**Who needs it, and why**
- Our road research group runs maintenance trials on closed motorway lanes. People still place cones, look for cracks and mark them on foot, next to live traffic.
- We want a battery-driven wheeled robot with a jointed arm to do this. We build, modify and repair it ourselves, and our control work needs access down to the current in each arm motor.

**What it must do**
- Carry 600 N of 750 mm cones in two stacks. Cones: base up to 370 mm square, 270 mm inside at the foot, top opening 60 mm, wall there 4 to 15 mm.
- Set cones down 0.5 m clear of its side, and pick them up again. A held cone must not drop when power fails.
- Handle 10 kg at the tool face, tool included, anywhere in reach.
- Take close-up pictures of the surface.
- Mark lines 100 mm wide; carry 3 l of paint, refilled without tools.

**Driving and safety**
- 2 m/s; 10 % ramps; road studs 30 mm high.
- Leave a lane sideways without turning its body.
- Stop for a person on any side; stop buttons front and rear.
- A dead vehicle can be pushed away by hand.

**Limits**
- 300 kg without cones; 1.65 x 1.1 m in plan without the arm.
- 48 V; 6 h of mixed work on one charge.
- Outdoors, -10 to 45 °C, IP54.

**Must fit**
- Tools: ISO 9409-1-50-4-M6.
- Our arm test bench: four M8 on a 170 mm circle, two 8 mm pins.
- Survey antenna, 5/8-11 thread.

**Volume and cost**
- Ten a year, for us and partner groups.
- A premium product: function and repair come before price, but one-off costs must be repaid by ten a year.

The designer's answer:

## What the loads come to

At the limits the vehicle weighs 300 kg plus 61 kg of cones, or 885 N a wheel on average. A 10 % ramp takes 354 N, and rolling at 3 % another 106 N: 460 N together. The arm is the other large load. Stretched level with 10 kg, its shoulder holds an estimated 292 N m, of which the payload gives 10 x 9.81 x 1.30 = 128.

## Choices that shape the vehicle

| Question | Chosen | Why the other loses |
|---|---|---|
| Leaving a lane sideways | four wheels, each driven and steered ±95° | Skid steering can't crab. Turning on the spot needs about 0.8 x 3541 N x 0.99 m / 2 = 1402 N m; the same motors give 233, at peak 546 |
| Driving a steered wheel | motor in the hub | A motor on the frame needs a shaft and bevel gears through the steering axis |
| Arm | own joints in three sizes | A bought arm usually shuts us out of its current loops |
| Marking height | linkage on its own gauge wheel | On the body, a nozzle 111 mm up would move 24 mm with the springs, and the line's width by a fifth |
| Seeing people | two scanners on opposite corners | One scanner has the body in its view |

Wheelbase is 990 mm and track 590. The arm stands ahead of the middle, which leaves the rear for cones. Standing level, it doesn't tip sideways: 240 kg x 9.81 x 0.295 m = 695 N m against 292. Braking in sideways travel with the arm out can tip it, if the centre of gravity is more than 403 / 988 = 0.41 m up. That height must be worked out, slope included, and the arm's reach while driving limited to suit.

## Wheel corners

Each wheel stands on its steering axis, so bumps don't steer it. A bent fork of 8 mm S355 reaches over the tyre and down its inner side. Two hard rods slide there in bronze bushes 178 mm apart, against two springs of 23.4 N/mm each. They are compressed 11 mm at rest; the cones add about 200 N at each rear corner and sink it 4 mm.

At full bump the springs carry 2 x 23.4 x 27 = 1264 N. On a lever of 122 mm that is 154 N m in the fork's leg. At the upper block's screw holes, 102 x 7.5 mm remain: 161 MPa. A side push of 300 N at the road adds about 90 MPa. Together they reach 251 of the steel's 355 MPa; fatigue at the holes has to be worked out, and harder blows against the rubber stop must be tested.

## Axes: need against supply

| Axis | Needs | Has |
|---|---|---|
| Wheel | 460 N x 0.162 / 4 = 19 N m | 32, peak 75 |
| Steering, standing, a rear wheel with cones | (736 + 202) N x 0.8 x 0.04 m = 30 N m | gearbox 13 x 60/20 = 39; rated 36 |
| J1 | 29 N m on a 10 % slope | 275 |
| J2 | 292 N m | 275, peak 330 |
| J3 | 139 N m | 135, peak 150 |
| J4 to J6 | 98 N x 0.167 m = 16 N m, plus the tool's overhang | 39 |
| Marking lift | 9 N m | 170 N x 0.096 m = 16 |

Every arm joint has a hollow strain wave gear of 100 to 1 and a frameless motor. J2's motor gives 4.3 x 100 x 0.65 = 280 N m and its gear allows a mean of 281, so J2 and J3 hold the full load at full stretch only briefly. A larger size would weigh on every joint before it. The brief still asks for it: J3 must take J2's present size, rated 275 N m, and J2 a larger one, to be worked out for 292 N m, 5 more with the wrist bent to reach 1.35 m, plus the heavier elbow.

The upper arm is a tube of 110 x 2.5 mm. The shoulder's moment stresses it to about 16 MPa at its screw holes, so strength doesn't decide its size.

## Holding cones

Two crossed-fin posts stand 412 mm apart, so 370 mm bases clear each other by 42. A post is 240 mm wide at its foot and 88 at its tip, where such a cone is still about 130 inside. The deck lifts off by two handles.

The gripper's long finger enters the cone's top and a short one bears outside. Air opens the jaw and a spring shuts it. A cam slot resists opening without air or power: it stands at 9° to the rod when shut, but at about 19° on a 15 mm wall, where spring and friction must hold. The gap runs from 19 to 3 mm.

## Materials and processes at ten a year

| Family | Material | Process, and what it asks |
|---|---|---|
| Frame walls, covers, deck plates | aluminium 5052-H32 | laser and bend; one thickness a piece, welded or screwed |
| Forks | steel S355 | laser and bend; both block seats milled in one set-up |
| Axle plates | aluminium 6061-T6, 15 mm | laser, then milled bearing seats |
| Carriers, rod blocks | 6061-T6 | milled; rod bores placed to 0.03 mm |
| Hub drums and covers | 6061-T6 | turned; each cover's bearing seat and pilot in one clamping |
| Joint housings, elbow knuckle | aluminium A356 | sand cast with one core, then milled; barrel walls 4 to 4.5 mm |
| Arm tubes | 6061-T6 | sawn and drilled |
| Arm caps, gripper body, leg covers | PA12 | nylon powder printing; no tools |
| Compressor hood | ASA | filament printing, in two glued halves |

Die casting can't repay its tools on ten of each housing. Milling them from solid would waste most of the block. Motors, strain wave gears, bearings, tyres, scanners, wheel and steering drives and air parts are bought.

## Power, air and stopping

The battery holds 2880 Wh. Nine tenths of that at a mean of 430 W gives 6.0 h. The eight wheel and steering drives draw 4 x 12.5 + 4 x 2.5 = 60 A behind a 70 A fuse and two contactors in series.

A safety unit takes three stop buttons and both scanners on two channels. It removes drive torque, drops the spring brakes, stops the arm and vents the air. The brakes give 4 x 40 / 0.162 = 988 N, or 2.7 m/s² at 361 kg. From 2.1 m/s that takes 0.81 m. The 1.8 m field leaves 0.99 m, or 0.47 s, for everything to react.

The computer holds every wheel to 2 m/s, and the safety unit stops the vehicle above 2.1. Each wheel drive has one safe speed output with a limit that we set: 2.1 m/s at the rear left and front right, and 0.3 m/s at the other two, which allow the scanners' small field of 0.3 m. Two opposite corners are enough, since the vehicle's middle is never faster than the faster of them. In a turn the other corners can be 1.41 times as fast. In the small field that is 0.42 m/s, which on a 10 % ramp takes 0.05 m to brake and 0.11 m for 0.26 s of reaction. In the 1.8 m field such a corner could reach the motors' 2.5 m/s if the computer failed. Over the 1.20 s that the ramp takes to stop from 2.1 m/s, it would travel about 1.50 m and leave 0.30 m, or 0.12 s, so stopping must be tested in turns too.

## Lines that must turn

Each wheel's cable leaves along the axle, is clipped to the fork and gripped in the steering gear; the long arch to the frame takes the twist. Inside the arm, four fine-stranded wires lie loose through each hollow joint. The tool's air hose and camera cable run outside in a 25 mm conduit, which slides in a guide on the upper arm. At the ends of the arm's travel it bends tightly, so it is a wearing part, and it follows the shoulder over only an estimated 210°. J1 can still turn 360° each way, so it needs a limit that serves the deck and both sides, or the conduit a longer loop.

## Building and servicing

Weld and coat the frame, and hang the belly under it with its battery. Build wheels and forks on the bench, hang two corners on each axle plate, and bolt the plates under the frame. Marking unit and electronics follow, then covers, roof, pedestal and deck. The arm is joined from its foot outward.

The outer rim ring comes off, so a tyre is changed with the motor still shut. Fuses lie under a hatch below the deck. The paint pot slides out through the front belly door, held by thumb screws.

## Check against the brief

| Target | Verdict |
|---|---|
| 600 N of cones, two stacks | met: 4 mm of the 16 mm spring travel; the cones add about 11 MPa in the 6 mm roof beside the webs |
| Cone 0.5 m clear | to be worked out for the new gripper, whose wrist must reach far lower. The present one does it beside the arm, with the wrist above the cone: 387 + 500 + 185 = 1072 mm to its middle; shoulder to wrist is 1184 |
| Lifting a cone off its post, or back onto it | missed for a 750 mm cone lifted straight: the lowest one's top rises to 1980 mm and the wrist at least 300 higher, while 2307 is reached only above the arm's foot, 490 mm from the posts; tipping it off must be tested. A cone lifted off another fares worse: even off the lowest, its top rises to 730 + 750 + 750 = 2230 mm, and the wrist to 2530. So the gripper must take cones low on their flank, with the wrist beside them; its weight, its pull on the wrist's 39 N m joints and its reach over a full stack have to be worked out |
| No drop without power | to be tested: the slot locks less on thick walls, so the new gripper must lock at every width it holds |
| 10 kg anywhere | missed at full stretch: J2 and J3 exceed their rated torque, and J3 passes its peak once the load's centre lies 0.11 m beyond the tool face, or sooner with the wrist bent |
| Close-up pictures | to be tested: depth camera at the wrist, but the gripper keeps it about 0.35 m off the road; the finest crack it must show has yet to be agreed |
| 100 mm line | to be tested: paint leaves at only 4 bar |
| 3 l, refilled without tools | met: 3.5 l |
| 2 m/s; 10 % | met: the motors reach 2.5 m/s, so the limit of 2 sets the pace; 460 N of 790 |
| Sideways travel | met: wheels steer 95° each way, 90 needed |
| 30 mm studs | clearance met: gauge wheel lifts 60, 44 left at full bump. A stud is higher than the 16 mm of spring travel, so its blow on the fork at 2 m/s is still to be calculated |
| Stop for people | all sides covered; distance to be tested. Down a 10 % ramp, braking from the motors' 2.5 m/s would take 1.78 m of the 1.8, so the safety unit stops the vehicle above 2.1 m/s. From there the ramp takes 1.26 m and leaves 0.54 m, or 0.26 s, to react, but only 0.12 s where a corner swings round at 2.5 m/s; brakes a quarter weaker would need 2.06 m, more than the whole field, so the field must be set from the tested distance |
| Stop buttons | met: two rear, one front |
| Dead vehicle pushed | met with the wheels parallel: a standby battery lifts the brakes while a button is held; about 106 N on the level. Wheels left turned for a spin block it, so the steering needs a hand release, which isn't in the model yet |
| 300 kg | estimated 240, to be weighed |
| 1.65 x 1.1 m | met: 1.46 x 0.97 m |
| 48 V, 6 h | to be tested: 430 W of 432 leaves no reserve even with the present arm. It must be worked out again for the heavier one, and the battery enlarged if that takes more |
| -10 to 45 °C, IP54 | to be tested; charge above freezing |
| Tool, bench and antenna fits | met: four M6 on 50 mm; four M8 and two 8 mm pins on 170; 5/8-11 stud |
| Motor current access | not shown yet: own drive board in each joint, but the bought arm controller must pass its current on |
| Cost | not costed; needed before release, with one-off costs spread over ten a year |

The model that follows still has the old shoulder and elbow joints and the old gripper, lets J1 turn further than the conduit can follow, and has no hand release for the steering. All of these hold up its release, and the speed limit must be shown to work and the scanners' field be set before anyone walks near the moving robot.

design.py (build123d, millimetres) builds the pieces and their assembly, and ends with product, the parts list, where each made piece names the folder of its shop programs. Its other words: bodies: what moves as one, the first standing still; joins: how the copies of a body hold; joints: a tree, each at 0 in the pose drawn; stops: copies that meet at the end of a range; loops: pins that close a linkage; couples: gears, screws, belts and cables; rolls: how it runs on the floor; springs: their two ends; order: each copy with the way it comes from, and how far; show: about six seconds of the product at work; along: threaded on before the wire is fixed; carries: the load of its use; yearly: how many are made in a year; spec: the ratings, loads, sizes and flows of such a product; drives: what moves each axis; tools: tool points with their payload; harnesses: wires and cables with their ends, holds and runs, cut to length; tolerances: datums, sizes and fits that matter, by piece. Part 1 of 7:

FILE: design.py
"""Road maintenance mobile manipulator: a four-wheel-steered base with a cone deck and a six-axis arm. x is to the right, y ahead, z up."""
import functools
import math
from contextlib import contextmanager
from types import SimpleNamespace as Sizes

from build123d import *


# ---------------------------------------------------------------- Standard parts, by thread size
PITCH = {2.5: 0.45, 3: 0.5, 4: 0.7, 5: 0.8, 6: 1, 8: 1.25, 12: 1.75}
CLEAR = {2.5: 2.9, 3: 3.4, 4: 4.5, 5: 5.5, 6: 6.6, 8: 9}
CAP_HEAD = {2.5: 4.5, 3: 5.5, 4: 7, 5: 8.5, 6: 10, 8: 13}
BUTTON_HEAD = {3: 5.7, 4: 7.6, 5: 9.5, 6: 10.5}
CAP_KEY = {2.5: 2, 3: 2.5, 4: 3, 5: 4, 6: 5, 8: 6}
SMALL_KEY = {3: 2, 4: 2.5, 5: 3, 6: 4}
CLINCH = {4: (5.4, 7.9, 2), 5: (6.4, 8.7, 2), 6: (8.7, 11, 4), 8: (10.5, 12.7, 5.5)}  # shank, body, height
SLIP = 0.04  # play of a pilot or a bonded seat, taken off the shaft
WIDE_SLIP, TIGHT = 0.1, 0.02  # play of a pilot over 100 across; interference of a press fit
LEAD = 0.5  # lead-in chamfer
GLANDS = {12: (15, 21), 16: (19, 23)}  # cable glands, by their thread of 1.5 pitch: across flats, height
P_CLIP = Sizes(wide=12, high=6.6, legs=1.6, screw=12)

# ---------------------------------------------------------------- Vehicle: frame and covers
ARM_Y, ARM_Z = 273, 942  # middle of the arm's mounting face
WHEELBASE, TRACK, TYRE_D, TYRE_WIDE = 990, 590, 324, 120
FRAME_Z, WAIST_Z, ROOF_Z = 410, 525, 667  # lower edge of the skirt, its crease, and the roof's underside
NOSE, SIDE, TOP = (183, 644), (372, 548), (320, 425)  # corners of the body in plan
RECESS = Sizes(x=350, flat=137, ends=245)  # in each side
COVER, COVER_BEND, COVER_LIP = 2, 2.5, 44
ROOF = Sizes(x=303, y=409, thick=6, tongue=13)
CAMERA_STEP, SEAM_CORD = (95, 112), 3  # half widths of the step in roof and panel behind the dome camera; sponge cord between the covers
ROOF_TOP = ROOF_Z + ROOF.thick
WEB = Sizes(x=165, thick=4, bend=5, long=565, top=385, flange=50, bolts=136, bolts_y=(415, 480, 545), roof_x=195, roof_y=(-340, -150, 40))
BULKHEAD = Sizes(y=378, flange=46, nut=27, low=512, arch=112, arch_top=600)
BELLY = Sizes(y=365, z=190, thick=3, screws_y=(-345, -100, 100, 345), screws_z=438, door_y=343, door_z=(275, 380))
PAN = Sizes(y=374, gap=8, leads={"gun": (205, -130), "lift": (200, 294)}, hanger=305)  # the floor beside the belly
EDGE_SEAL = Sizes(bulb=10, fitted=6, grip=8)  # round each floor pan
FLOOR_STRIP, NOSE_CORD, SEALANT = Sizes(wide=14, thick=6), 8, 20  # sponge rubber under the electronics plate and in the end covers; length of the sealant under a web's bend
VENT = Sizes(x=258, y=(0, 200), face=150, thick=6, cut=124, deep=24, pitch=136, slots=9, slot=(112, 8), step=13)  # filters in the floor pans
OUTRIGGER = Sizes(y=310, z=485, bar=16)
PAD = Sizes(y=(285, 410), z=(455, 515), thick=12, screws=(OUTRIGGER.y, 385))
CORNER_PLATE = Sizes(thick=8, y=(378, 545), top=520, foot=(397, 425, 455, 535), bracket=((435, 508), (498, 508), (538, 477)), lead=(440, 450), skirt=(476, 441))  # behind the skirt
CORNER_X = SIDE[0] - COVER - CORNER_PLATE.thick
HATCH = Sizes(x=165, y=(-335, 67), rim=20, thick=3, spacer=8, shank=6)  # under the deck, over fuses and computer
GASKET = Sizes(thick=4, fitted=2.7)  # sponge rubber, of the roof, the hatch and the arm's caps
LIP_Z, ROOF_SEAL = ROOF_Z - GASKET.fitted, Sizes(wide=22, spacer=10)  # top of the covers
SILL = Sizes(wide=15, high=5)
PANEL = Sizes(low=(166, 14), high=(291, 243), thick=2, rim=22, gasket=1, lift=0.8, screws=[(s * x, y) for s in (-1, 1) for x, y in ((156, 25), (270, 232), (148, 232))])
PANEL_SLOPE = math.degrees(math.atan2(LIP_Z - WAIST_Z, NOSE[1] - TOP[1]))
POD = Sizes(y=-512, neck=82, d=114, top=655, dome=57, screws=(-27, 27), bore=20, gland=9, room=25)  # the dome camera over the panel
# ---------------------------------------------------------------- Wheel corners; x points outward, from the steering axis
FORK = Sizes(top=363, thick=8, bend=18, wide=120, nose=48, knee=-82, leg=-126, foot=96, window=(127, 205, 54), cover_screws=(45, 240), cover_foot=8, cover_rim=10, cover_deep=33,
             crown=((22, 164), (36, 190), (28, 272)), skim=0.5)
GUARD = Sizes(thick=3, deep=24, screws=(210, 301), spare=-101)  # on each side of the leg; keeps the tyre's grit off the slide
SLEW = Sizes(inside=55, outside=120, high=15, z=383, inner_pcd=65, outer_pcd=105, hub=76, bore=44, lead_hole=16)  # steering bearing
WHEEL_CABLE = 8.5  # 3 x 1.5 mm2 and 7 x 0.25 mm2
GEARS = Sizes(module=2, wheel=60, pinion=20, z=412, wide=14, backlash=0.1)
GEAR_CENTRES = GEARS.module * (GEARS.wheel + GEARS.pinion) / 2
BRIDGE = Sizes(long=110, wide=60, high=34, roof=10, span=82, screws=(48, 20), pilot=40, pcd=52, shaft=14, keyway=9.3)
PINION_KEY, AXLE_KEY, AXLE_THREAD = (5, 5, 12), (8, 7, 25), (24, 1.5, 18.5)  # DIN 6885 A keys; M24 x 1.5
AXLE_PLATE = Sizes(thick=15, half=[(290, -94), (CORNER_X, -58), (CORNER_X, 115, 3)], nose_screws=(60, -82))
TOW_EYE = Sizes(at=(-100, -45), m=12, shank=20.5, collar=(30, 10), outer=54, inner=30, high=53)  # DIN 580, under each axle plate
STEER_RANGE, DROOP, BUMP = 95, 8, 16  # the wheel's travel from where it rides with the empty vehicle, at 520 N a corner
# Suspension guide rods. They are ground under size by their play, of which the chrome takes 0.02; the wipers lie sunk in the blocks.
ROD = Sizes(d=16, play=0.08, x=-96, y=38, block=24, top=298, front=-80, bush=22, wiper=3, sunk=1, pad=4, buffer=12, seat=2, beyond=(6, 4), tip=1, position=0.03)
CARRIER = Sizes(x=(-114, -68), wide=112, high=60, seat=-106, nut=51, keyway=15.8)
SPRING = Sizes(wire=4.8, d=34, coils=9, free=91, fitted=ROD.top - ROD.block - ROD.seat - TYRE_D / 2 - CARRIER.high / 2)
HUB = Sizes(rim=200, bead=199, toe=9, flange=222, bore=182, half=44, pcd=191, axle=25, bearing=47, bearing_z=(46, 58), face=65, cap=205, cap_pcd=30, groove=10, groove_floor=1.5,
            groove_end=-10, collar=32, stack=(-34, 6), gap=167, end=-121, potted=-112, float=1.5, retainer=2, retainer_bore=43.5, retainer_pcd=59, ring_screws=range(0, 360, 45))
TYRE_VALVE = Sizes(m=5, stud=6, d=8, high=24, deep=14, port=3, port_z=-32)  # in the drum's inner face; its air comes out between the beads
BRAKE = Sizes(d=120, z=(13, 33), disc=3, gap=0.2, plate=4, lug=10, lug_r=89, floor=30, lugs=[11.25 + 90 * k for k in range(4)])  # in the hub
# ---------------------------------------------------------------- Deck, pedestal, box and what hangs on the outside
DECK = Sizes(x=445, y=(-395, 50), top=730, thick=10, gap=9, under=(307, 8), runner=(250, 20), handles=426, handle_span=94)
DECK_Y = sum(DECK.y) / 2
DECK_SCREWS = [(s * 318, DECK_Y + y) for s in (-1, 1) for y in (-194, 194)] + [(0, DECK_Y - 93), (0, DECK_Y + 93)]
RUNNER_SCREWS = (DECK_Y - 180, DECK_Y + 180)
CLEAT = Sizes(wide=16, long=44, high=16, screws=13, y=(DECK_Y - 140, DECK_Y + 140))  # the deck lifts off these by its handles, in one piece
POST = Sizes(x=206, high=500, foot=240, tip=88, thick=5)
RAIL = Sizes(y=90, wide=40, high=80, wall=3, half=305, screws=240)
PEDESTAL = Sizes(tube=110, wall=4, foot=(150, 190, 10), head=(220, 12), adapter=42, bolts=(-45, 0, 45))
PEDESTAL_ROWS = (2 * ARM_Y - BULKHEAD.y + BULKHEAD.nut, BULKHEAD.y - BULKHEAD.nut)
BOX = Sizes(x=(79, 283), y=(155, 535), split=342, top=865, chin=(462, 712, 800), edge=12, wall=3, lap=8, glue=0.5, tabs=((112, 148), (252, 148), (71, 397)), tab=4, shift=36)
FAN = Sizes(size=80, deep=25, pitch=71.5, flange=4, duct=76, hub=35, blade=(22, 18), blade_r=25)  # in the hood's chin
VENT_FAN = Sizes(size=120, deep=32, pitch=105, flange=4, duct=114, hub=45, blade=(36, 26), blade_r=36)  # on the left floor pan's filters
MAST = Sizes(at=(-408, -518), d=25, wall=2, z=(470, 868), clamps=(477, 508), screws=(-538, -498), face=19, antenna=140, collar=516)
POST_COLLAR = Sizes(d=34, lip=42, high=44)  # on the mast, and as the front post's head
STUD = (15.875, 2.309)  # 5/8-11 UNC, the survey antenna's thread
SCANNER = Sizes(plate=4, hood=3, y=-636, z=(420, 512), flange=40, middle=20, size=62, guard=404, stem=40, screws=[(-y, z) for y, z in CORNER_PLATE.bracket], leads=(-266, 470))
SCANNER_PLUG = Sizes(m=12, thread=7, nut=(15, 9), body=11, x=24, y=14, high={"stop": 20, "network": 32})  # M12, moulded on their cables
FRONT_POST = Sizes(at=(412, 562), z=528, high=179, foot=(38, 4), plate=5, screws=CORNER_PLATE.bracket)

# ---------------------------------------------------------------- Marking unit between the right wheels; places are (y, z)
# A trailing arm and a link lie parallel, and keep the gun upright while its gauge wheel follows the road.
CARRIAGE = Sizes(x=292, thick=10, slope=40, stay=25, boss=(18, 12), hose=(232, 262))
TRAILING_ARM = Sizes(low=(-86, 139), long=360, wide=28, high=22, end=13, lug=100, spacer=30, seat=(19, 0.5))
LINK = Sizes(low=(-86, 74), long=400, x=311, thick=8, eye=32, shank=20)
PIVOT = Sizes(d=10, bush=12, flange=(18, 1), long=10, play=0.2)
SHOULDER_SCREWS = {8: (6, 11, 13, 5.5), 10: (8, 13, 16, 7)}  # ISO 7379, by shoulder: thread, its length, head, its height
GAUGE_WHEEL = Sizes(y=-128, d=160, wide=30, axle=15, play=0.3, disc=46, shield=7, collar=14)
GUN = Sizes(screws=((-42, 209), (-46, 150)), barrels=((-70, 227), (-96, 194)), barrel=38, valve=(212, 244), nozzle=(216, -46, 140), aim=25, air=(228, -118, 226), paint=(228, -30, 151))
LIFT = Sizes(long=165, slope=-33, stroke=25, drop=5, eye=8, wide=16, neck=19, nose=116, port=26)  # ISO 6432, bore 20, with a rear eye; behind the skirt
ROD_END = Sizes(bore=8, ball=16, wide=12, eye=22, thick=9, shank=36, thread=16)  # ISO 12240-4, M8
for bar in (TRAILING_ARM, LINK):
    bar.top = tuple(c + bar.long * f(math.radians(CARRIAGE.slope)) for c, f in zip(bar.low, (math.cos, math.sin)))

# ---------------------------------------------------------------- Electrics
TRAY = Sizes(x=152, y=395, thick=5, screws=(-316, -112, 112, 316), battery_hole=(96, 300), traction_hole=(96, 340), hose_hole=(-96, 335))
TRAY_TOP = FRAME_Z + WEB.thick + TRAY.thick
BATTERY = Sizes(x=130, y=(-330, 100), high=185, pad=5, screws=(80, 160), sockets={"SB175": (76, 128, 60, 30), "SB50": (82, 94, 44, 24)})
POT = Sizes(at=(-35, 240), d=180, high=185, foot=196, thick=3, latch=(83, 83), air=(-59, 84, 105), paint=69, cradle=((-108, 5), (108, 5), (-77, -77), (77, -77)))  # the marking gun's paint
POWER_BOARD = Sizes(x=100, y=95, thick=1.6, screws=[(x, y) for x in (-93, 0, 93) for y in (-88, 0, 88) if x or not y] )
# Fused outlets of the power board: rail, fuse in amps, pins (one more for a run signal, two more for CAN), place, and the way to the fuse
OUTLETS = {**{f"{drive} {side}": ("DRIVE", amps, 4, (x, y), (-x / 80, 0)) for side, x in (("left", -80), ("right", 80))
              for drive, amps, y in (("wheel rear", 15, -33), ("steer rear", 5, -7), ("steer front", 5, 19), ("wheel front", 15, 45))},
           **{name: (rail, amps, pins, (x, 80), (0, -1)) for name, rail, amps, pins, x in (("chopper", "DRIVE", 15, 2, -67), ("compressor", "BAT", 5, 3, -47), ("converter", "BAT", 10, 2, -27),
                                                                                          ("arm", "BAT", 15, 2, -9), ("charger", "BAT", 15, 2, 10))},
           **{name: (rail, amps, pins, (x, -82), (0, 1)) for name, rail, amps, pins, x in (("fan 1", "+24V", 2, 2, -81), ("fan 2", "+24V", 2, 2, -68), ("brakes", "+24V", 5, 2, -55),
                                                                                         ("computer", "+24V", 5, 4, -37), ("panel", "+24V", 2, 4, -15), ("safety", "+24V", 2, 4, 15),
                                                                                         ("router", "+24V", 2, 2, 32), ("valves", "AIR", 2, 4, 49))}}
DRAW = {"wheel": 12.5, "steer": 2.5, "converter": 6, "arm": 9, "compressor": 2.8, "chopper": 3.5}  # amps at full power, from each outlet of 48 V
OUTLET_REFS = {name: f"J{k + 5}" for k, name in enumerate(OUTLETS)}
INLETS = {"J1": (34, 78), "J2": (-14, -30), "J3": (66, 76), "J4": (18, -30)}  # battery, 24 V from the converter, traction supply, 24 V to and from the safety unit
BRAKE_BOARD = Sizes(x=104, y=48, z=580, screws=(97, 41))  # on the left web
# Its plugs: 24 V, the safety unit's contacts and its signals, the standby battery, the release button, and one for each corner
BRAKE_PLUGS = {"supply": (-42, -34), "contacts": (-80, 0), "signals": (-44, 32), "standby": (44, 32), "release": (-16, 36),
               "rear left": (-78, -30), "rear right": (-78, 30), "front left": (78, -30), "front right": (78, 30)}
BRAKE_REFS = {name: f"J{k}" for k, name in enumerate(BRAKE_PLUGS, 1)}
BRAKE_OHMS = 30  # each coil is pulled in by 24 V, and held by 12 V: 4.8 W
NETWORK_CABLE = 5
GROMMET = Sizes(hole=25.3, bore=19, z=488)
DRIVES_Y, DRIVE_Z = (-165, -55, 55, 165), 590  # wheel, steering, steering and wheel drive on each web
CONDUIT_HOLE = (-125, 310)
# The arm's lead leaves the adapter, and its spare length hangs in a hank on a hook: the lead's diameter, the plane of each turn, and the hank's middle, width, foot and top
HANK = Sizes(d=10, x=(-130, -141, -152, -163), y=235, wide=84, z=(862, 1020), corner=20, outlet=250, hook=28, thick=3, screws=7, slot=(3, 8))
# Each other line through the roof has a gland of its own: place, and the line's diameter
ROOF_GLANDS = {"compressor": (260, 300, 6), "radio": (250, 375, 2.8), "valves": (-105, 232, 6), "arm": (-142, 268, HANK.d),
               "pot": (-262, 325, 6), "gripper": (-230, 325, 6), "gun": (-230, 362, 6), "lift": (-262, 362, 6)}
PUSH_IN = Sizes(d=9.73, pitch=0.907, deep=6, high=19)  # air fittings, G1/8
SLICES = Sizes(base=40, high=82, port=-13, dump=-45, x={"gripper": -17, "gun": 5, "lift": 27, "pot": 49})  # of the valve island
AIR_OUT, UNIT_FOOT = 175, 3.5


def unit(name, sold_as, grams, size, at=None, turned=0, z=TRAY_TOP, finish="#33363b paint", fins=False, **ports):
    """A bought unit in a case with a foot at each end; size is length, width and height. Its sockets are on top; a pair (plug, n) stands for n of them."""
    ports = {f"{name} {k + 1}" if n > 1 else name: by for name, v in ports.items() for by, n in [v if isinstance(v, tuple) else (v, 1)] for k in range(n)}
    return Sizes(name=name, sold_as=sold_as, grams=grams, size=size, at=at, turned=turned, z=z, finish=finish, fins=fins, ports=ports)


HEAVY, HEAVY_CAN, LIGHT, LIGHT_CAN = "pluggable 5.08 2", "pluggable 5.08 4", "pluggable 3.81 2", "pluggable 3.81 4"
SOCKETS = {HEAVY: (10.6, 15.4, 8), HEAVY_CAN: (20.7, 15.4, 8), LIGHT: (8.8, 11.4, 6), LIGHT_CAN: (16.4, 11.4, 6), "RJ45": (13.9, 13.4, 2), "USB-A": (13, 5.6, 12), "USB-C": (9, 3.4, 6),
           "Mini-Fit 2x5": (22.6, 10, 9), "Micro-Fit 2x4": (13.3, 7.3, 6), "Mini-Fit 2x2": (10, 10, 9), "JST XH 2": (7.7, 6.1, 5), "JST XH 4": (12.7, 6.1, 5), "SMA": (6.4, 6.4, 4), "M8 4": (8, 8, 7)}
DRIVE = unit("Servo drive", "brushless servo drive 48 V 15 A, 30 A peak, CANopen, two-channel safe torque off, safe speed output with settable limit", 280, (86, 72, 28), finish="#2f4f8f paint",
             supply=HEAVY_CAN, motor="Mini-Fit 2x5")
COMPUTER = unit("Computer", "fanless computer 24 V 65 W with CAN and GNSS receiver", 1900, (150, 140, 62), (-68, -215), 90, fins=True,
                usb=("USB-A", 3), inertial="USB-A", network="RJ45", supply=LIGHT_CAN, antenna="SMA")
ROUTER = unit("Router", "wireless router and 8-port PoE switch, 24 V 25 W", 550, (100, 110, 38), (80, -190), 90, finish="aluminium",
              dome="RJ45", port=("RJ45", 2), computer="RJ45", supply=LIGHT, arm="RJ45", scanner=("RJ45", 2), wrist="RJ45")
SAFETY = unit("Safety unit", "safety controller 24 V 5 W, two-channel stop and scanner inputs, reset, speed inputs, monitored relay outputs 8 A and test-pulsed outputs", 520, (154, 60, 70), (40, -340), finish="#e3c21a plastic",
              stop=(LIGHT_CAN, 3), reset=LIGHT_CAN, supply=LIGHT_CAN, air=HEAVY, brakes=LIGHT_CAN, drives="Micro-Fit 2x4", arm="Micro-Fit 2x4",
              scanner=("Micro-Fit 2x4", 2), contactor=(LIGHT_CAN, 2))
IMU = unit("Inertial unit", "inertial measurement unit, USB, 1 W", 60, (44, 36, 22), (-90, -342), finish="#d96b1c paint", data="USB-C")
ARM_CONTROL = unit("Arm controller", "robot arm controller 48 V DC, 615 W, Ethernet, arm outlet fused 10 A", 4300, (210, 150, 125), (0, 245), 90, finish="aluminium", fins=True,
                   stop="Micro-Fit 2x4", supply=HEAVY, network="RJ45", arm="Mini-Fit 2x2")
CONVERTER = unit("Converter", "DC/DC converter 48 V to 24 V, 360 W", 520, (130, 60, 42), (-114, 225), 90, finish="aluminium", supply=HEAVY, output=HEAVY)
CONTACTORS = [unit("Contactor", "DC contactor 48 V 100 A with mirror contact, terminals for 35 mm2, coil 24 V 4 W with suppressor", 350, (44, 44, 58), (112, y), -90, finish="#1c1d20 plastic",
                   line="ferrule", coil="JST XH 4", load="ferrule") for y in (240, 150)]
PANEL_IO = unit("Panel module", "CAN input and output module 24 V 8 W, 16 ports", 380, (200, 60, 26), (0, -490), z=FRAME_Z,
                panel=("JST XH 4", 10), light=("JST XH 2", 4), supply=LIGHT_CAN)
CHOPPER = unit("Brake chopper", "brake chopper 57 V with aluminium-clad resistor 4 ohm, 200 W, 800 W for 10 s, with thermal cut-out", 620, (*PANEL_IO.size[:2], 30), (0, -PANEL_IO.at[1]), z=FRAME_Z,
               finish="aluminium", supply=HEAVY)  # the front axle plate takes its heat
STANDBY = unit("Standby battery", "LiFePO4 buffer battery 24 V 1.5 Ah with charger, protection board, thermistor and 5 A fuse", 450, (86, 72, 42), finish="#26282c plastic", supply=LIGHT_CAN)
TRAY_UNITS = (COMPUTER, ROUTER, SAFETY, IMU, ARM_CONTROL, CONVERTER, *CONTACTORS)
COMPRESSOR = unit("Compressor", "oil-free brushless compressor 48 V 120 W, 12 l/min at 7 bar, with soft start, run input, receiver, pressure switch and fan outlet", 2400, (110, 100, 140), (AIR_OUT, 290), 90, ROOF_TOP, "aluminium", True)
REGULATOR = unit("Air regulator", "air filter and regulator 6 bar, G1/8, on a stand", 230, (40, 40, 135), (-230, 137), 0, ROOF_TOP, "#1c1d20 plastic")
POT_REGULATOR = unit("Paint regulator", "relieving precision air regulator 4 bar with trap, G1/8, on a stand", 140, (28, 28, 172), (-262, 238), 90, ROOF_TOP, "#26282c plastic")
VALVES = unit("Valve island", "valve island 24 V 4 W, G1/8: dump valve, flow controls and four 3/2 solenoid valves, all venting without power", 620, (120, 50, 108), (-208, 235), 90, ROOF_TOP, "#26282c plastic")
RADIO = unit("Radio antenna", "low-profile wireless antenna", 60, (50, 36, 22), (165, 386), 0, ROOF_TOP, "#1c1d20 plastic")  # under the plastic hood
ROOF_UNITS = (COMPRESSOR, RADIO, REGULATOR, POT_REGULATOR, VALVES)


def fitting(sold_as, finish, thread, deep, bezel, knob=None, wires=2):
    """A panel part: its thread and depth, then bezel and knob, each (diameter, height) or (width, length, height); a negative height is a recess."""
    return Sizes(sold_as=sold_as, finish=finish, thread=thread, deep=deep, bezel=bezel, knob=knob, wires=wires)


FITTINGS = {
    "Ethernet port": fitting("RJ45 panel coupler, IP67", "#1c1d20 plastic", 22, 22, (33, 8), (15, 13, -7)),
    "USB port": fitting("USB panel coupler, IP67", "#1c1d20 plastic", 22, 22, (33, 8), (14, 7, -7)),
    "Mode selector": fitting("selector switch 16 mm, square, 24 V 1 A", "#1c1d20 plastic", 16, 24, (24, 24, 7), (5, 18, 9)),
    "Green button": fitting("lit push button 16 mm, square, green, 24 V 1 A", "#2f9c78 plastic", 16, 24, (21, 21, 6), (17, 17, 3), 4),
    "Blue button": fitting("lit reset button 16 mm, square, blue, 24 V 1 A", "#2346b4 plastic", 16, 24, (21, 21, 6), (17, 17, 3), 4),
    "Orange button": fitting("lit push button 16 mm, square, orange, 24 V 1 A", "#e08240 plastic", 16, 24, (21, 21, 6), (17, 17, 3), 4),
    "Key switch": fitting("key switch 16 mm, square, with key, 24 V 1 A", "nickel", 16, 24, (23, 23, 9), (2.5, 20, 24)),
    "Charge socket": fitting("charge socket 58 V 15 A with rubber cap", "#2a2f36 plastic", 22, 26, (39, 9), (33, 3)),
    "Battery meter": fitting("battery meter, 24 V 1 W, serial input, for a round hole", "#2a1416 plastic", 22, 20, (46, 28, 5), (32, 16, -1), 3),
    "Service port": fitting("USB panel coupler with hinged cap and radio dongle", "#1c1d20 plastic", 22, 22, (33, 9), (15, 7, 20)),
    "Pilot lamp": fitting("LED pilot lamp 8 mm, 24 V 0.3 W", "nickel", 8, 18, (10, 3), (6, 5)),
    "Blank plug": fitting("blanking plug for a 16 mm hole", "#3a3f48 plastic", 16, 10, (20, 2), wires=0),
    "Emergency stop button": fitting("emergency stop button for a 22 mm hole, 29 mm head, 2 NC, 24 V 3 A", "#d3222c plastic", 22, 36, (26, 12), (29, 14), 4),
}
PANEL_PARTS = [("Ethernet port", -177, 174), ("Ethernet port", -119, 174), ("USB port", -150, 124), ("USB port", -93, 124),
               *zip(("Mode selector", "Green button", "Blue button", "Orange button", "Green button", "Green button", "Key switch"), range(-157, 80, 39), [82] * 7),
               ("Charge socket", 95, 122), ("Battery meter", 155, 124), ("Service port", 123, 170), *(("Pilot lamp", x, 174) for x in (164, 188, 212)),
               ("Blank plug", 119, 82), ("Blank plug", 158, 82)]

# ---------------------------------------------------------------- Arm
SHOULDER_HIGH, UPPER_ARM, FOREARM, WRIST_OFFSET, WRIST_2, WRIST_3 = 180.7, 612.7, 571.6, 174.2, 119.9, 116.6
UPPER_OFFSET, FORE_OFFSET = 176, 39  # the two tubes, from the J1 axis
POSE = (-28.5, -40, -74, 50, 93, 75)  # J1 to J6, from the arm pointing straight up
RATIO, PAYLOAD = 100, 10
RANGES = {"J1": (360, POSE[0] - 90), "J3": (160, POSE[2])}  # each way, and the middle
UPPER_TUBE, FORE_TUBE = Sizes(d=110, wall=2.5, m=5, count=12, neck=119), Sizes(d=80, wall=2, m=4, count=8, neck=88)
TUBE_PLAY, TUBE_SCREW, NUT_RING = 0.2, 7, Sizes(wall=5, wide=14)  # play in the neck; screws behind the neck's mouth
RIM_SLANT, CAP_WALL, COLLAR, BLEND = 12, 2, 1.5, 2
FELT = Sizes(wide=4, thick=3.5, fitted=2.6)  # seal of the turning gap
BAND, TUBE_BAND, STAR_THICK, LEAD_BUSH = Sizes(stretch=0.02, over=3.5), 13, 3, (8, 9.5)
POSTS, SHIELD_SCREWS, BRAKE_AT, LEADS_AT = (60, 180, 300), (25, 205, 275), 120, 240  # angles from the neck
TUBE_BEARING = 9  # width of the ball bearing that centres the cable tube in the rotor, beside its encoder ring
BOARD_POST, BOARD_THICK, NOTCH = 18, 1.6, Sizes(wide=14, deep=9)
BUS_BUNG, MOUTH_BUSH = Sizes(long=8, over=0.4), Sizes(long=6, wall=1)  # at the two ends of a cable tube
SOLENOID = Sizes(long=12, wide=12, high=12, ears=10, pin=4, stroke=4)


def joint_size(**sizes):
    """A joint module along z: the gear's flange seats on z = 0 and its output looks to +z."""
    j = Sizes(**sizes)
    j.input = j.out_z + 1 - j.gear_long  # end of the wave generator's shaft
    j.stator = j.input - 3  # front of the lamination stack
    j.seat = j.stator - j.stack - j.coil - 2.5  # seat of the end shield
    j.back = j.seat - j.bearing[2] + 3  # rear face of the end shield
    j.board = j.back - BOARD_POST
    j.mouth = j.out_z - 1.5  # where the neighbour's neck ends
    j.seam = 1.5 + j.disc / 2  # seam screws behind that mouth
    j.shield = 2 * j.post_r + 7
    j.play = WIDE_SLIP if j.spigot > 100 else SLIP  # of spigot and end shield
    j.notch = j.shield / 2 - NOTCH.deep / 2  # where wires pass the board's edge
    j.plugs = {"J1": (j.loop + 1, 60), "J2": (j.notch - j.loop, 0), "J3": (j.notch - j.plug, -LEADS_AT), "J4": (j.notch - j.loop, -BRAKE_AT)}  # bus by the axis, bus by the neck, motor, brake
    j.star_bore = j.bearing[0] - 0.5
    return j


# gear_torque: at 2000 rpm, the largest mean, and the repeated peak. A joint's rated torque stays under that mean, and under the motor's torque x 100 x 0.65.
# Level, with 10 kg at full reach, J2 holds 292 N m and J3 139. The brake star's spokes end inside the bush of the motor's leads.
LARGE = joint_size(name="Large", barrel=152, room=143, rim=-132, top=-163, dome=4, edge=10, post_r=66, top_post=45,
                   gear=32, gear_d=147, gear_flange=11, gear_pcd=132, gear_m=5, gear_screw=20, gear_body=115, gear_deep=32.5, gear_long=65.5, gear_bore=36,
                   gear_shaft=44, out_z=25, out_d=97, out_pcd=72, out_screw=12, in_d=54, in_pcd=45, in_m=4, gear_grams=(3060, 900, 400), series="high-torque ", gear_torque=(178, 281, 433),
                   motor=115, stack=25, coil=6.5, gap=87, rotor=72, bare=2.8, motor_grams=(549, 375, 367), motor_torque=4.3, bearing=(60, 78, 10), cup=55, star=47,
                   tube=(32, 2), journal=30, eye=30, spigot=131, neck=140, disc=10, seam_m=5, seam_count=12, band=13, rated=275, peak=330, speed=120, slip=5, loop=27, plug=29, amps=14.5, gauge=16, bus=4)
MEDIUM = joint_size(name="Medium", barrel=124, room=115, rim=-112, top=-138, dome=3, edge=9, post_r=52, top_post=35,
                    gear=25, gear_d=115, gear_flange=9, gear_pcd=102, gear_m=4, gear_screw=16, gear_body=90, gear_deep=27.5, gear_long=55.5, gear_bore=29,
                    gear_shaft=35, out_z=21, out_d=76, out_pcd=57, out_screw=10, in_d=42, in_pcd=35.5, in_m=3, gear_grams=(1428, 420, 165), series="high-torque ", gear_torque=(87, 140, 204),
                    motor=85, stack=23, coil=5.5, gap=63, rotor=52, bare=2.2, motor_grams=(291, 170, 191), motor_torque=2.4, bearing=(50, 65, 7), cup=42, star=33.5,
                    tube=(26.9, 2.3), journal=25, eye=23, spigot=109, neck=118, disc=8, seam_m=4, seam_count=12, band=11, rated=135, peak=150, speed=180, slip=2.5, loop=24, plug=28, amps=12, gauge=16, bus=2.8)
SMALL = joint_size(name="Small", barrel=94, room=86, rim=-84, top=-107, dome=3, edge=8, post_r=38.5, top_post=15,
                   gear=17, gear_d=84, gear_flange=7, gear_pcd=74, gear_m=3, gear_screw=12, gear_body=64, gear_deep=28.5, gear_long=56.5, gear_bore=19,
                   gear_shaft=24, out_z=20, out_d=54, out_pcd=40, out_screw=8, in_d=32, in_pcd=25.5, in_m=3, gear_grams=(680, 200, 120), series="", gear_torque=(24, 39, 54),
                   motor=70, stack=10, coil=5, gap=51, rotor=42, bare=2, motor_grams=(89, 104, 72), motor_torque=0.75, bearing=(40, 52, 7), cup=32, star=27,
                   tube=(16, 1.5), journal=15, eye=14, spigot=80, neck=88, disc=6.5, seam_m=3, seam_count=8, band=8.5, rated=39, peak=54, speed=180, slip=1, loop=16, plug=22.5, amps=5, gauge=20, bus=2.5)
# Housings: joint size, neck axis behind the gear's seat, neck length, the tube that it takes, and how much shorter it is than the size's longest
BASE_HOUSING = Sizes(name="Base housing", j=LARGE, axis=74, reach=90.5, tube=None, short=0)
SHOULDER_HOUSING = Sizes(name="Shoulder housing", j=LARGE, axis=62, reach=96, tube=UPPER_TUBE, short=10)
ELBOW_HOUSING = Sizes(name="Elbow housing", j=MEDIUM, axis=62, reach=80, tube=UPPER_TUBE, short=0)
WRIST_1_HOUSING = Sizes(name="Wrist 1 housing", j=SMALL, axis=46, reach=68, tube=FORE_TUBE, short=0)
WRIST_2_HOUSING = Sizes(name="Wrist 2 housing", j=SMALL, axis=46, reach=WRIST_OFFSET - FORE_OFFSET - 46 - SMALL.mouth, tube=None, short=0)
WRIST_3_HOUSING = Sizes(name="Wrist 3 housing", j=SMALL, axis=46, reach=WRIST_2 - 46 - SMALL.mouth, tube=None, short=0)
for h in (BASE_HOUSING, SHOULDER_HOUSING, ELBOW_HOUSING, WRIST_1_HOUSING, WRIST_2_HOUSING, WRIST_3_HOUSING):
    h.neck, h.socket = (h.tube.neck, h.tube.d + TUBE_PLAY) if h.tube else (h.j.neck, h.j.spigot)
    h.floor = math.ceil(h.j.gear_pcd / 2 * math.cos(math.radians(15)) + h.j.gear_m / 2 + 2)  # of the cast pocket in the neck
    h.stop = h.floor + 2 if h.tube else h.reach - h.j.disc - 3  # of the bored socket
KNUCKLE = Sizes(axis=UPPER_OFFSET - FORE_OFFSET - ELBOW_HOUSING.axis - MEDIUM.mouth, throat=3, wall=6, reach=86, stop=63)
FOOT = Sizes(d=190, pcd=170, flange=14, high=SHOULDER_HIGH - BASE_HOUSING.axis - LARGE.mouth, pin=8, pocket=18)
FLANGE = Sizes(d=90, spigot=63, recess=31.5, pcd=50, pin=6, nose=6.5, cup=20, sensor=20, screws=76, cup_screws=60,
               face=WRIST_3 - WRIST_3_HOUSING.axis - SMALL.mouth)  # ISO 9409-1-50-4-M6

# ---------------------------------------------------------------- Tool and conduit; z leaves the tool flange
CAMERA_PLATE = Sizes(thick=3, post=(54, 52), post_high=50, tie=(46, 58, -44), camera=(-46, 94), turned=-32, camera_size=(84, 34, 52), screws=32)
CHANGER = Sizes(d=66, high=27, stub=34, plate=76, thick=8, pcd=54, pin=6, pin_deep=13)  # the pin takes the tool's torque
LOCK = Sizes(m=8, long=16, tip=2, pilot=3, draw=0.3)  # two ISO 4027 cone points; their seats lie off their axis by draw, so that they pull the plate onto the changer
# From the drum's rear face: its lid, the plate that carries the cylinder, the drum's end, the floor of its room, the tube's seat, and the jaw's pivot
GRIPPER = Sizes(at=(-63, 0, 99), tilt=46, drum=74, lid=8, plate=16, long=64, room=62, seat=69, pivot=278, offset=48, tongue=16, tube=40, wall=2, head=52, rod=8, tail=-183, stroke=25, guide=12, bush=10,
                yoke=6, thread=18, pin=-38, hinge=14, slot=9, jaw=6, cheek=12, jaw_screws=((-18, -5), (-8, 5)), jaw_holes=4.1, eye=6.03)
# The long finger enters the hole in a cone's top and hooks under its lip, and the short one bears on the outside. The gap for the cone's wall is 19 when open, as drawn, and 3 when shut.
CLEVIS = Sizes(size=16, slot=32, shank=48, nose=10, eye=8.03)  # DIN 71752 G 8 x 32
CYLINDER = Sizes(d=26, long=112, nose=22, nose_long=20, rod=8, rod_end=44, rod_thread=20, vent=(5, 5, 8))  # ISO 6432, bore 20; its vent's thread, depth, and distance from the nose
CONDUIT, PROTECTOR = 25, Sizes(d=58, z=(45, 165), play=3)  # corrugated conduit, EN 61386 size 25
# Conduit holders: height on the tube, then middle and direction of the eye. The conduit slides in the upper arm's, and is gripped by the forearm's.
HOLDERS = {"Upper arm": [(172, (-78, -48, 178), (0.48, -0.33, 0.81))], "Forearm": [(222, (42, -76, 222), (-0.4, 0.4, 0.82)), (336, (-138, -30, 399), (0.08, 0.86, 0.5))]}
# The conduit ends in a saddle on the far side of the last housing. Angles count from that housing's neck; eye: angle, radius, height, and its lean sideways and outward
SADDLE = Sizes(thick=5, sunk=1, span=(92, 180), z=(-72, -8), screws=130, screws_z=(-16, -42), tie=(172, -30), finger=(7, 34), eye=(81, 68, -53, -85, 23), long=12, wall=5)

# ---------------------------------------------------------------- Free lengths of each harness, between its plugs and holds
CUT = {"Supply steer rear left": [265], "Supply wheel rear left": [340], "Steering rear left": [380], "Supply steer rear right": [265], "Supply wheel rear right": [340],
       "Steering rear right": [380], "Supply steer front left": [255], "Supply wheel front left": [330], "Steering front left": [380], "Supply steer front right": [255],
       "Supply wheel front right": [330], "Steering front right": [380], "USB port-1": [340], "USB port-2": [305], "Service port-1": [365],
       "Status light 3": [305, 380, 380, 210], "Status light 4": [305, 380, 380, 305], "Antenna": [710, 340], "J1 motor": [48], "J2 motor": [48],
       "J4 motor": [39], "J5 motor": [39], "J6 motor": [39], "Tool conduit": [645, 335, 260, 1970, 305, 1230, 240, 680, 76, 135, 225], "Battery": [650],
       "Traction": [320, 200, 395, 175], "Contactor link": [165], "Converter output": [375], "Arm network": [565], "Computer network": [150], "Ethernet port-1": [450],
       "Ethernet port-2": [395], "Mode selector-1": [155], "Green button-1": [160], "Key switch-1": [1300], "Status light 1": [375], "Status light 2": [310],
       "Hood fan": [170], "Radio": [150, 690], "J1 brake": [65], "J2 brake": [65], "J3 motor": [42],
       "J3 brake": [60], "J4 brake": [45], "J5 brake": [45], "J6 brake": [45], "Arm bus 3": [665], "Wheel rear left": [68, 220, 170, 440, 290, 42, 135],
       "Stop rear left": [220, 105, 200, 70], "Wheel rear right": [68, 220, 170, 440, 290, 42, 135], "Stop rear right": [435, 90, 150, 70],
       "Wheel front left": [68, 220, 170, 440, 290, 42, 135], "Stop front left": [220, 90, 150, 70], "Wheel front right": [68, 220, 170, 440, 290, 42, 135],
       "Stop front right": [435, 105, 200, 70], "Supply converter": [185], "Supply arm": [190], "Supply computer": [135], "Supply router": [175], "Supply safety": [360],
       "Contactor coil 1": [635], "Contactor coil 2": [570], "Air stop": [360], "Arm stop": [605], "Inertial unit": [150], "Supply fan 1": [200], "Supply fan 2": [230],
       "Supply brakes": [140], "Brake stop": [380], "Drive stop": [410], "Standby": [250], "Supply chopper": [520], "Emergency stop button-1": [345],
       "Emergency stop button-2": [405], "Blue button-1": [320], "Orange button-1": [630], "Green button-2": [150], "Green button-3": [195], "Charge socket-1": [715],
       "Battery meter-1": [275], "Pilot lamp-1": [275], "Pilot lamp-2": [295], "Pilot lamp-3": [295], "Supply panel": [545], "Dome camera": [61, 380],
       "Scanner stop 1": [975], "Scanner network 1": [890], "Scanner stop 2": [1375], "Scanner network 2": [1190], "Supply compressor": [105, 545],
       "Emergency stop button-3": [1015], "Arm bus 1": [70, 270, 200, 0, 0, 0, 0, 0, 230], "Arm bus 2": [70, 270, 100],
       "Arm bus 4": [55, 225, 630], "Arm bus 5": [37, 175, 90], "Arm bus 6": [37, 175, 80], "Arm bus 7": [37, 175, 27], "Supply valves": [125, 535], "Air main": [480],
       "Air to valves": [225], "Air to paint regulator": [230], "Air to paint": [105, 480], "Air to gun": [310, 880, 415], "Air to lift": [265, 900], "Paint": [410]}
PHASE_COLOURS, SIGNAL_COLOURS = ("yellow", "green", "blue"), ("white", "green", "grey", "violet", "orange", "brown", "pink", "blue")


# ================================================================ Features that many pieces share
UP, DOWN = (Align.CENTER, Align.CENTER, Align.MIN), (Align.CENTER, Align.CENTER, Align.MAX)
X, Y, Z = Vector(1, 0, 0), Vector(0, 1, 0), Vector(0, 0, 1)
BOTH = (-1, 1)
FLIP = Rot(180, 0, 0)


def sin(degrees):
    return math.sin(math.radians(degrees))


def cos(degrees):
    return math.cos(math.radians(degrees))


def tan(degrees):
    return math.tan(math.radians(degrees))


def spot(at, out=Z, x=None):
    """A place on a face; its z points out of the face."""
    return Location(Plane(origin=at, z_dir=out, x_dir=x))


def ring(r, angles, z, way=1):
    """Places on a bolt circle: at the angles listed, or so many, half a step off the x axis."""
    angles = [(k + 0.5) * 360 / angles for k in range(angles)] if isinstance(angles, int) else angles
    return [spot((r * cos(a), r * sin(a), z), Z * way) for a in angles]


def spokes(r, count, z):
    """Places that look outward round a barrel."""
    return [Rot(0, 0, (k + 0.5) * 360 / count) * spot((r, 0, z), X) for k in range(count)]


def grid(xs, ys, z, way=1):
    return [spot((x, y, z), Z * way) for x in xs for y in ys]


def pair(half, middle=0):
    return middle - half, middle + half


def sunk(places, depth):
    return [p * Pos(0, 0, -depth) for p in places]


def holes(places, d, depth):
    with Locations(*places):
        Cylinder(d / 2, depth, align=DOWN, mode=Mode.SUBTRACT)


def countersinks(places, m, depth):
    """Holes for ISO 10642 screws whose heads end at the places."""
    holes(places, CLEAR[m], depth)
    with Locations(*sunk(places, -1)):
        Cone(m / 2, 1.12 * m + 1, 0.62 * m + 1, align=DOWN, mode=Mode.SUBTRACT)


def outline(points, plane=Plane.XY):
    """A sketch through (u, v) or (u, v, size): a positive size rounds the corner, a negative one chamfers it."""
    with BuildSketch(mode=Mode.PRIVATE) as sketch:
        with BuildLine():
            Polyline([p[:2] for p in points], close=True)
        make_face()
        for u, v, size in (p for p in points if len(p) > 2):
            corner = sketch.vertices().sort_by_distance((u, v, 0))[0]
            fillet(corner, size) if size > 0 else chamfer(corner, -size)
    return plane * sketch.sketch


def turn(points, mode=Mode.ADD):
    """Revolves an (r, z) outline about z."""
    revolve(outline(points, Plane.XZ), Axis.Z, mode=mode)


def slab(points, z, thick, plane=Plane.XY, mode=Mode.ADD):
    extrude(outline(points, plane.offset(z)), thick, dir=plane.z_dir, mode=mode)


def oblong(us, vs, radius=0):
    return [(u, v, radius) if radius else (u, v) for u, v in ((us[0], vs[0]), (us[1], vs[0]), (us[1], vs[1]), (us[0], vs[1]))]


def mirrored(half):
    """A whole outline from its half at positive u."""
    return [*half, *((-p[0], *p[1:]) for p in reversed(half))]


def disc(d, z0, z1, at=(0, 0), mode=Mode.ADD):
    with Locations((*at, min(z0, z1))):
        Cylinder(d / 2, abs(z1 - z0), align=UP, mode=mode)


def bore(d, z0, z1, at=(0, 0)):
    disc(d, z0, z1, at, Mode.SUBTRACT)


def block(xs, ys, zs, mode=Mode.ADD):
    with Locations((sum(xs) / 2, sum(ys) / 2, sum(zs) / 2)):
        Box(*(abs(b - a) for a, b in (xs, ys, zs)), mode=mode)


def folded(facets, out, t, r, gaps=(), relief=0):
    """Sheet metal behind flat facets, the first of which looks toward out. Each further facet is bent, with inside radius r,
    from the first earlier one that shares an edge with it; other shared edges are open corners, and edges in gaps end 1.4 short."""
    facets = [[tuple(p) for p in f] for f in facets]
    edges = lambda f: list(zip(f, f[1:] + f[:1]))
    normal = lambda f: sum((Vector(a).cross(Vector(b)) for a, b in edges(f)), Vector()).normalized()
    if normal(facets[0]).dot(Vector(out)) < 0:
        facets[0].reverse()
    back, bends = {e: 1.4 for a, b in gaps for e in ((a, b), (b, a))}, []
    for k, child in enumerate(facets):
        shared = [(j, a, b) for j in range(k) for a, b in edges(facets[j]) if {(a, b), (b, a)} & set(edges(child))]
        if shared and shared[0][1:] in edges(child):
            child.reverse()
        for n, (j, a, b) in enumerate(shared):
            angle = normal(facets[j]).get_angle(normal(child))
            convex = normal(facets[j]).cross(normal(child)).dot(Vector(b) - Vector(a)) > 0
            back[a, b] = back[b, a] = t * convex * tan(angle / 2) + 0.2 if n else (r + t * convex) * tan(angle / 2)
            bends += [] if n else [(j, k, a, b, angle, convex)]
    solids, corners = [], []
    for f in facets:
        n, moved = normal(f), {}
        for (a, b), (_, c) in edges(edges(f)):
            u, v = (n.cross(Vector(q) - Vector(p)).normalized() for p, q in ((a, b), (b, c)))
            p, q, w = back.get((a, b), 0), back.get((b, c), 0), u.dot(v)
            moved[b] = Vector(b) + (u * (p - q * w) + v * (q - p * w)) / (1 - w * w)
        corners.append(moved)
        solids.append(Solid.extrude(Face(Wire.make_polygon([moved[p] for p in f])), n * -t))
    for j, k, a, b, angle, convex in bends:
        along, n = (Vector(b) - Vector(a)).normalized(), normal(facets[j])
        lo, hi = max(corners[i][a].dot(along) for i in (j, k)), min(corners[i][b].dot(along) for i in (j, k))
        p, q = (corners[j][a] + along * (s - corners[j][a].dot(along)) for s in (lo + relief, hi - relief))
        axis = Axis(p - n * (r + t), along) if convex else Axis(p + n * r, -along)
        solids.append(Solid.revolve(Face(Wire.make_polygon([p, q, q - n * t, p - n * t])), angle, axis))
    return solids[0].fuse(*solids[1:], tol=1e-4).clean()


def make_sleeve(inside, outside, z0, z1):
    with BuildPart() as sleeve:
        disc(outside, z0, z1)
        if inside:
            bore(inside, z0, z1)
    return sleeve.part


def make_bar(xs, ys, zs):
    with BuildPart() as bar:
        block(xs, ys, zs)
    return bar.part


def hexagon(across):
    return [(across / 2 / cos(30) * cos(a), across / 2 / cos(30) * sin(a)) for a in range(0, 360, 60)]


def make_screw(kind, m, length):
    shank = [(0, -length), (m / 2, -length, -0.1 * m)]
    head, top, key = {"Cap": lambda: ([(m / 2, 0), (CAP_HEAD[m] / 2, 0), (CAP_HEAD[m] / 2, m, -0.1 * m)], m, CAP_KEY[m]),
                      "Button": lambda: ([(m / 2, 0), (BUTTON_HEAD[m] / 2, 0), (BUTTON_HEAD[m] / 2, 0.1 * m), (0.7 * m, 0.38 * m), (0.42 * m, 0.55 * m)], 0.55 * m, SMALL_KEY[m]),
                      "Countersunk": lambda: ([(m / 2, -0.62 * m), (1.12 * m, 0)], 0, SMALL_KEY[m])}[kind]()
    with BuildPart() as screw:
        turn([*shank, *head, (0, top)])
        slab(hexagon(key), top - 0.45 * m, m, mode=Mode.SUBTRACT)
    return screw.part


def make_nut(d, across, high):
    with BuildPart() as nut:
        slab(hexagon(across), 0, high)
        bore(d, 0, high)
    return nut.part


def make_clinch_nut(m):
    shank, body, high = CLINCH[m]
    with BuildPart() as nut:
        disc(body, 0, high)
        disc(shank, -0.9, 0)
        bore(m, -0.9, high)
    return nut.part


def make_pin(d, length):
    with BuildPart() as pin:
        turn([(0, 0), (d / 2, 0, -LEAD), (d / 2, length, -LEAD), (0, length)])
    return pin.part


def make_key(wide, high, length):
    """DIN 6885 A parallel key; it lies along z, with its underside on x = 0."""
    with BuildPart() as key:
        with BuildSketch(Plane.YZ):
            SlotOverall(length, wide, rotation=90)
        extrude(amount=high)
    return key.part


def gland_thread(cable):
    return 16 if cable > 4.5 else 12


def make_cable_gland(m, cable):
    across, high = GLANDS[m]
    with BuildPart() as gland:
        turn([(0, -8), (m / 2, -8), (m / 2, 7), (across / 2, 7), (across / 2, high, -2.5), (0, high)])
        slab(hexagon(across), 0, 5)
        bore(cable, -8, high)
        bore(m - 5, -8, high - 10)
    return gland.part


def make_cable_clip():
    # The cable runs along x. Band and lining are drawn as one
    c = P_CLIP
    with BuildPart() as clip:
        block(pair(c.wide / 2), (0, c.screw + 6), (0, c.legs))
        with Locations(spot((0, 0, c.high), X)):
            Cylinder(c.high - 0.1, c.wide)
            Cylinder(WHEEL_CABLE / 2, c.wide, mode=Mode.SUBTRACT)
        bore(5.3, 0, c.legs, (0, c.screw))
    return clip.part


def make_thumb_screw(m, length):
    with BuildPart() as screw:  # DIN 653
        turn([(0, -length), (m / 2, -length, -0.1 * m), (m / 2, 0), (2 * m, 0, -LEAD), (2 * m, m - 1, -LEAD), (0, m - 1)])
    return screw.part


# ================================================================ Frame and covers
def side_places(x, spots, way=1):
    return [spot((x, y, z), X * way) for y, z in spots]


def web_bolts(z):
    return grid([WEB.bolts], [s * y for s in BOTH for y in WEB.bolts_y], z)


def web_nuts(z):
    return grid([WEB.roof_x], [s * y for s in BOTH for y in WEB.roof_y], z)


def belly_places(x):
    return side_places(x, [(y, BELLY.screws_z) for y in BELLY.screws_y])


def drive_frame(y):
    return spot((WEB.x, y, DRIVE_Z), X, Z)


def brake_board_frame():
    """On the left web's inner face: x points ahead, y up."""
    return spot((WEB.thick - WEB.x, 0, BRAKE_BOARD.z), X, Y)


def brake_board_places(z):
    return grid(*map(pair, BRAKE_BOARD.screws), z)


def standby_frame():
    return spot((WEB.x - WEB.thick, 0, DRIVE_Z), -X, Z)

def make_frame_web():
    w, x = WEB, WEB.x
    low, high = [(x, s * w.long, FRAME_Z) for s in BOTH], [(x, s * w.top, ROOF_Z - w.thick) for s in BOTH]
    face = [(x, y, z) for y, z in mirrored([(w.long, FRAME_Z), (w.long, FRAME_Z + 30), (w.top + 12, FRAME_Z + 85), (w.top + 12, ROOF_Z - 40), (w.top, ROOF_Z - 25), (w.top, ROOF_Z - w.thick)])]
    flange = lambda edge, by: [*edge, *((a + by, b, c) for a, b, c in reversed(edge))]
    with BuildPart() as web:
        add(folded([face, flange(low, -w.flange), flange(high, w.flange)], X, w.thick, w.bend))
        holes(web_bolts(FRAME_Z + w.thick), CLEAR[8], w.thick)
        holes(grid([w.bolts], TRAY.screws, FRAME_Z + w.thick), CLINCH[5][0], w.thick)
        holes(web_nuts(ROOF_Z), CLINCH[6][0], w.thick)
        holes(belly_places(x), CLINCH[6][0], w.thick)
        holes(side_places(x, [(y, OUTRIGGER.z) for y in pair(OUTRIGGER.y)]), CLEAR[6], w.thick)
        holes([ABOUT * brake_board_frame() * p for p in brake_board_places(0)], 3, w.thick)
        holes([standby_frame() * p for p in unit_places(STANDBY, 0)], 4, w.thick)
        for y in DRIVES_Y:
            holes([drive_frame(y) * p for p in unit_places(DRIVE, 0)], 4, w.thick)
            holes(side_places(x, [(y, GROMMET.z)]), GROMMET.hole, w.thick)
        for s in BOTH:
            slab(oblong(pair(55, s * 290), (535, 625), 20), x - w.thick, w.thick, Plane.YZ, Mode.SUBTRACT)
    return web.part


def make_bulkhead():
    """Its face lies on y = 0, and its flange points to -y."""
    b, x = BULKHEAD, WEB.x - WEB.thick
    face = [(u, 0, z) for u, z in mirrored([(x - 12, ROOF_Z), (x - 12, ROOF_Z - 20), (x, ROOF_Z - 30), (x, b.low), (b.arch, b.low), (b.arch, b.arch_top - 30), (b.arch - 30, b.arch_top)])]
    with BuildPart() as bulkhead:
        add(folded([face, [(u, y, ROOF_Z) for u, y in oblong(pair(x - 12), (-b.flange, 0))]], Y, WEB.thick, WEB.bend))
        holes(grid(PEDESTAL.bolts, [-b.nut], ROOF_Z), CLINCH[8][0], WEB.thick)
    return bulkhead.part


def door_places(x):
    return [spot((s * x, -BELLY.door_y, z), X * s) for s in BOTH for z in BELLY.door_z]


def make_belly():
    b, x = BELLY, WEB.x + BELLY.thick
    with BuildPart() as belly:
        add(folded([[(u, y, b.z) for u, y in oblong(pair(x), pair(b.y))], *([(s * x, y, z) for y, z in oblong(pair(b.y), (b.z, b.screws_z + 12))] for s in BOTH)], -Z, b.thick, 4))
        for turned in (HERE, ABOUT):
            holes([turned * p for p in belly_places(x)], CLEAR[6] + 0.4, b.thick)
            holes([turned * p for p in door_places(x)], CLEAR[5] + 0.5, b.thick)
        holes(battery_places(b.z), CLEAR[6], b.thick)
        holes([pot_frame() * p for p in (*cradle_places(0), Pos(*POT.latch))], CLINCH[5][0], b.thick)
        holes(side_places(x, [CARRIAGE.hose]), GROMMET.hole, b.thick)
        holes(side_places(x, [yz for yz, *_ in pivot_stays().values()]), CLEAR[8], b.thick)
    return belly.part


def hanger_places(z, way=1):
    return grid([PAN.hanger], pair(OUTRIGGER.y), z, way)


def pan_plan(grown=0):
    x, side, end = WEB.x + BELLY.thick, grown - PAN.gap, PAN.y + grown
    return [(u, y) for y, u in mirrored([(RECESS.flat, RECESS.x + side), (RECESS.ends, SIDE[0] + side), (end, SIDE[0] + side), (end, x)])]


def vent_frames():
    """On a floor pan's underside; z points into the vehicle."""
    return grid([VENT.x], VENT.y, FRAME_Z)


def vent_places(z):
    return grid(pair(VENT.pitch / 2), pair(VENT.pitch / 2), z, -1)


def make_floor_pan(right):
    """Closes the room of the servo drives; it hangs on the outriggers and on two of the belly's screws, and comes off over the other two."""
    x, top = WEB.x + BELLY.thick, BELLY.screws_z + 12
    with BuildPart() as pan:
        add(folded([[(*p, FRAME_Z) for p in pan_plan()], [(x, y, z) for y, z in oblong(pair(PAN.y), (FRAME_Z, top))]], -Z, COVER, COVER_BEND))
        holes(belly_places(x + COVER)[1:3], CLEAR[6] + 0.4, COVER)
        holes(belly_places(x + COVER)[::3], BUTTON_HEAD[6] + 2.5, COVER)
        holes(hanger_places(FRAME_Z, -1), CLEAR[5] + 1, COVER)
        for at in vent_frames():
            slab(oblong(pair(VENT.cut / 2), pair(VENT.cut / 2), 4), 0, COVER, Plane(at), Mode.SUBTRACT)
            holes([at * p for p in vent_places(0)], CLINCH[4][0], COVER)
        if right:
            holes([Pos(*xy, FRAME_Z + COVER) for xy in PAN.leads.values()], GROMMET.hole, COVER)
    return pan.part


def make_pan_seal():
    # Clip and bulb are drawn as one strip, as squeezed against skirt and axle plates
    s, x = EDGE_SEAL, WEB.x + BELLY.thick
    zs = pair(s.bulb / 2, FRAME_Z + COVER / 2)
    with BuildPart() as seal:
        slab(pan_plan(s.fitted), zs[0], s.bulb)
        slab(pan_plan(-s.grip), zs[0], s.bulb, mode=Mode.SUBTRACT)
        slab(pan_plan(), FRAME_Z, COVER, mode=Mode.SUBTRACT)
        block((x, x + COVER + COVER_BEND), pair(PAN.y), zs, Mode.SUBTRACT)
        for end in BOTH:
            block((CORNER_X, SIDE[0]), [end * y for y in CORNER_PLATE.y], zs, Mode.SUBTRACT)
    return seal.part


def make_web_sealant():
    """Fills the wedge under a web's bend, from the belly's end onto the axle plate."""
    r = WEB.bend + WEB.thick
    with BuildPart() as sealant:
        block((WEB.x - r + 2, WEB.x + BELLY.thick), pair(SEALANT / 2), (0, r))
        with Locations(spot((WEB.x - r, 0, r), Y)):
            Cylinder(r, SEALANT, mode=Mode.SUBTRACT)
    return sealant.part


def make_vent(with_fan):
    # The filter mat behind the grille is not drawn
    v, half = VENT, VENT.cut / 2 - 0.5
    with BuildPart() as vent:
        slab(oblong(pair(half), pair(half), 4), 0, v.deep)
        slab(oblong(pair(half - 2), pair(half - 2), 2), 0, v.deep - 2, mode=Mode.SUBTRACT)
        bore(VENT_FAN.duct, 0, v.deep)
        slab(oblong(pair(v.face / 2), pair(v.face / 2), 4), -v.thick, v.thick)
        with GridLocations(0, v.step, 1, v.slots):
            Box(*v.slot, v.thick, align=DOWN, mode=Mode.SUBTRACT)
        holes(vent_places(-v.thick), CLEAR[4], v.thick)
        if with_fan:
            add(Pos(0, 0, v.deep) * make_fan_frame(VENT_FAN))
    return vent.part
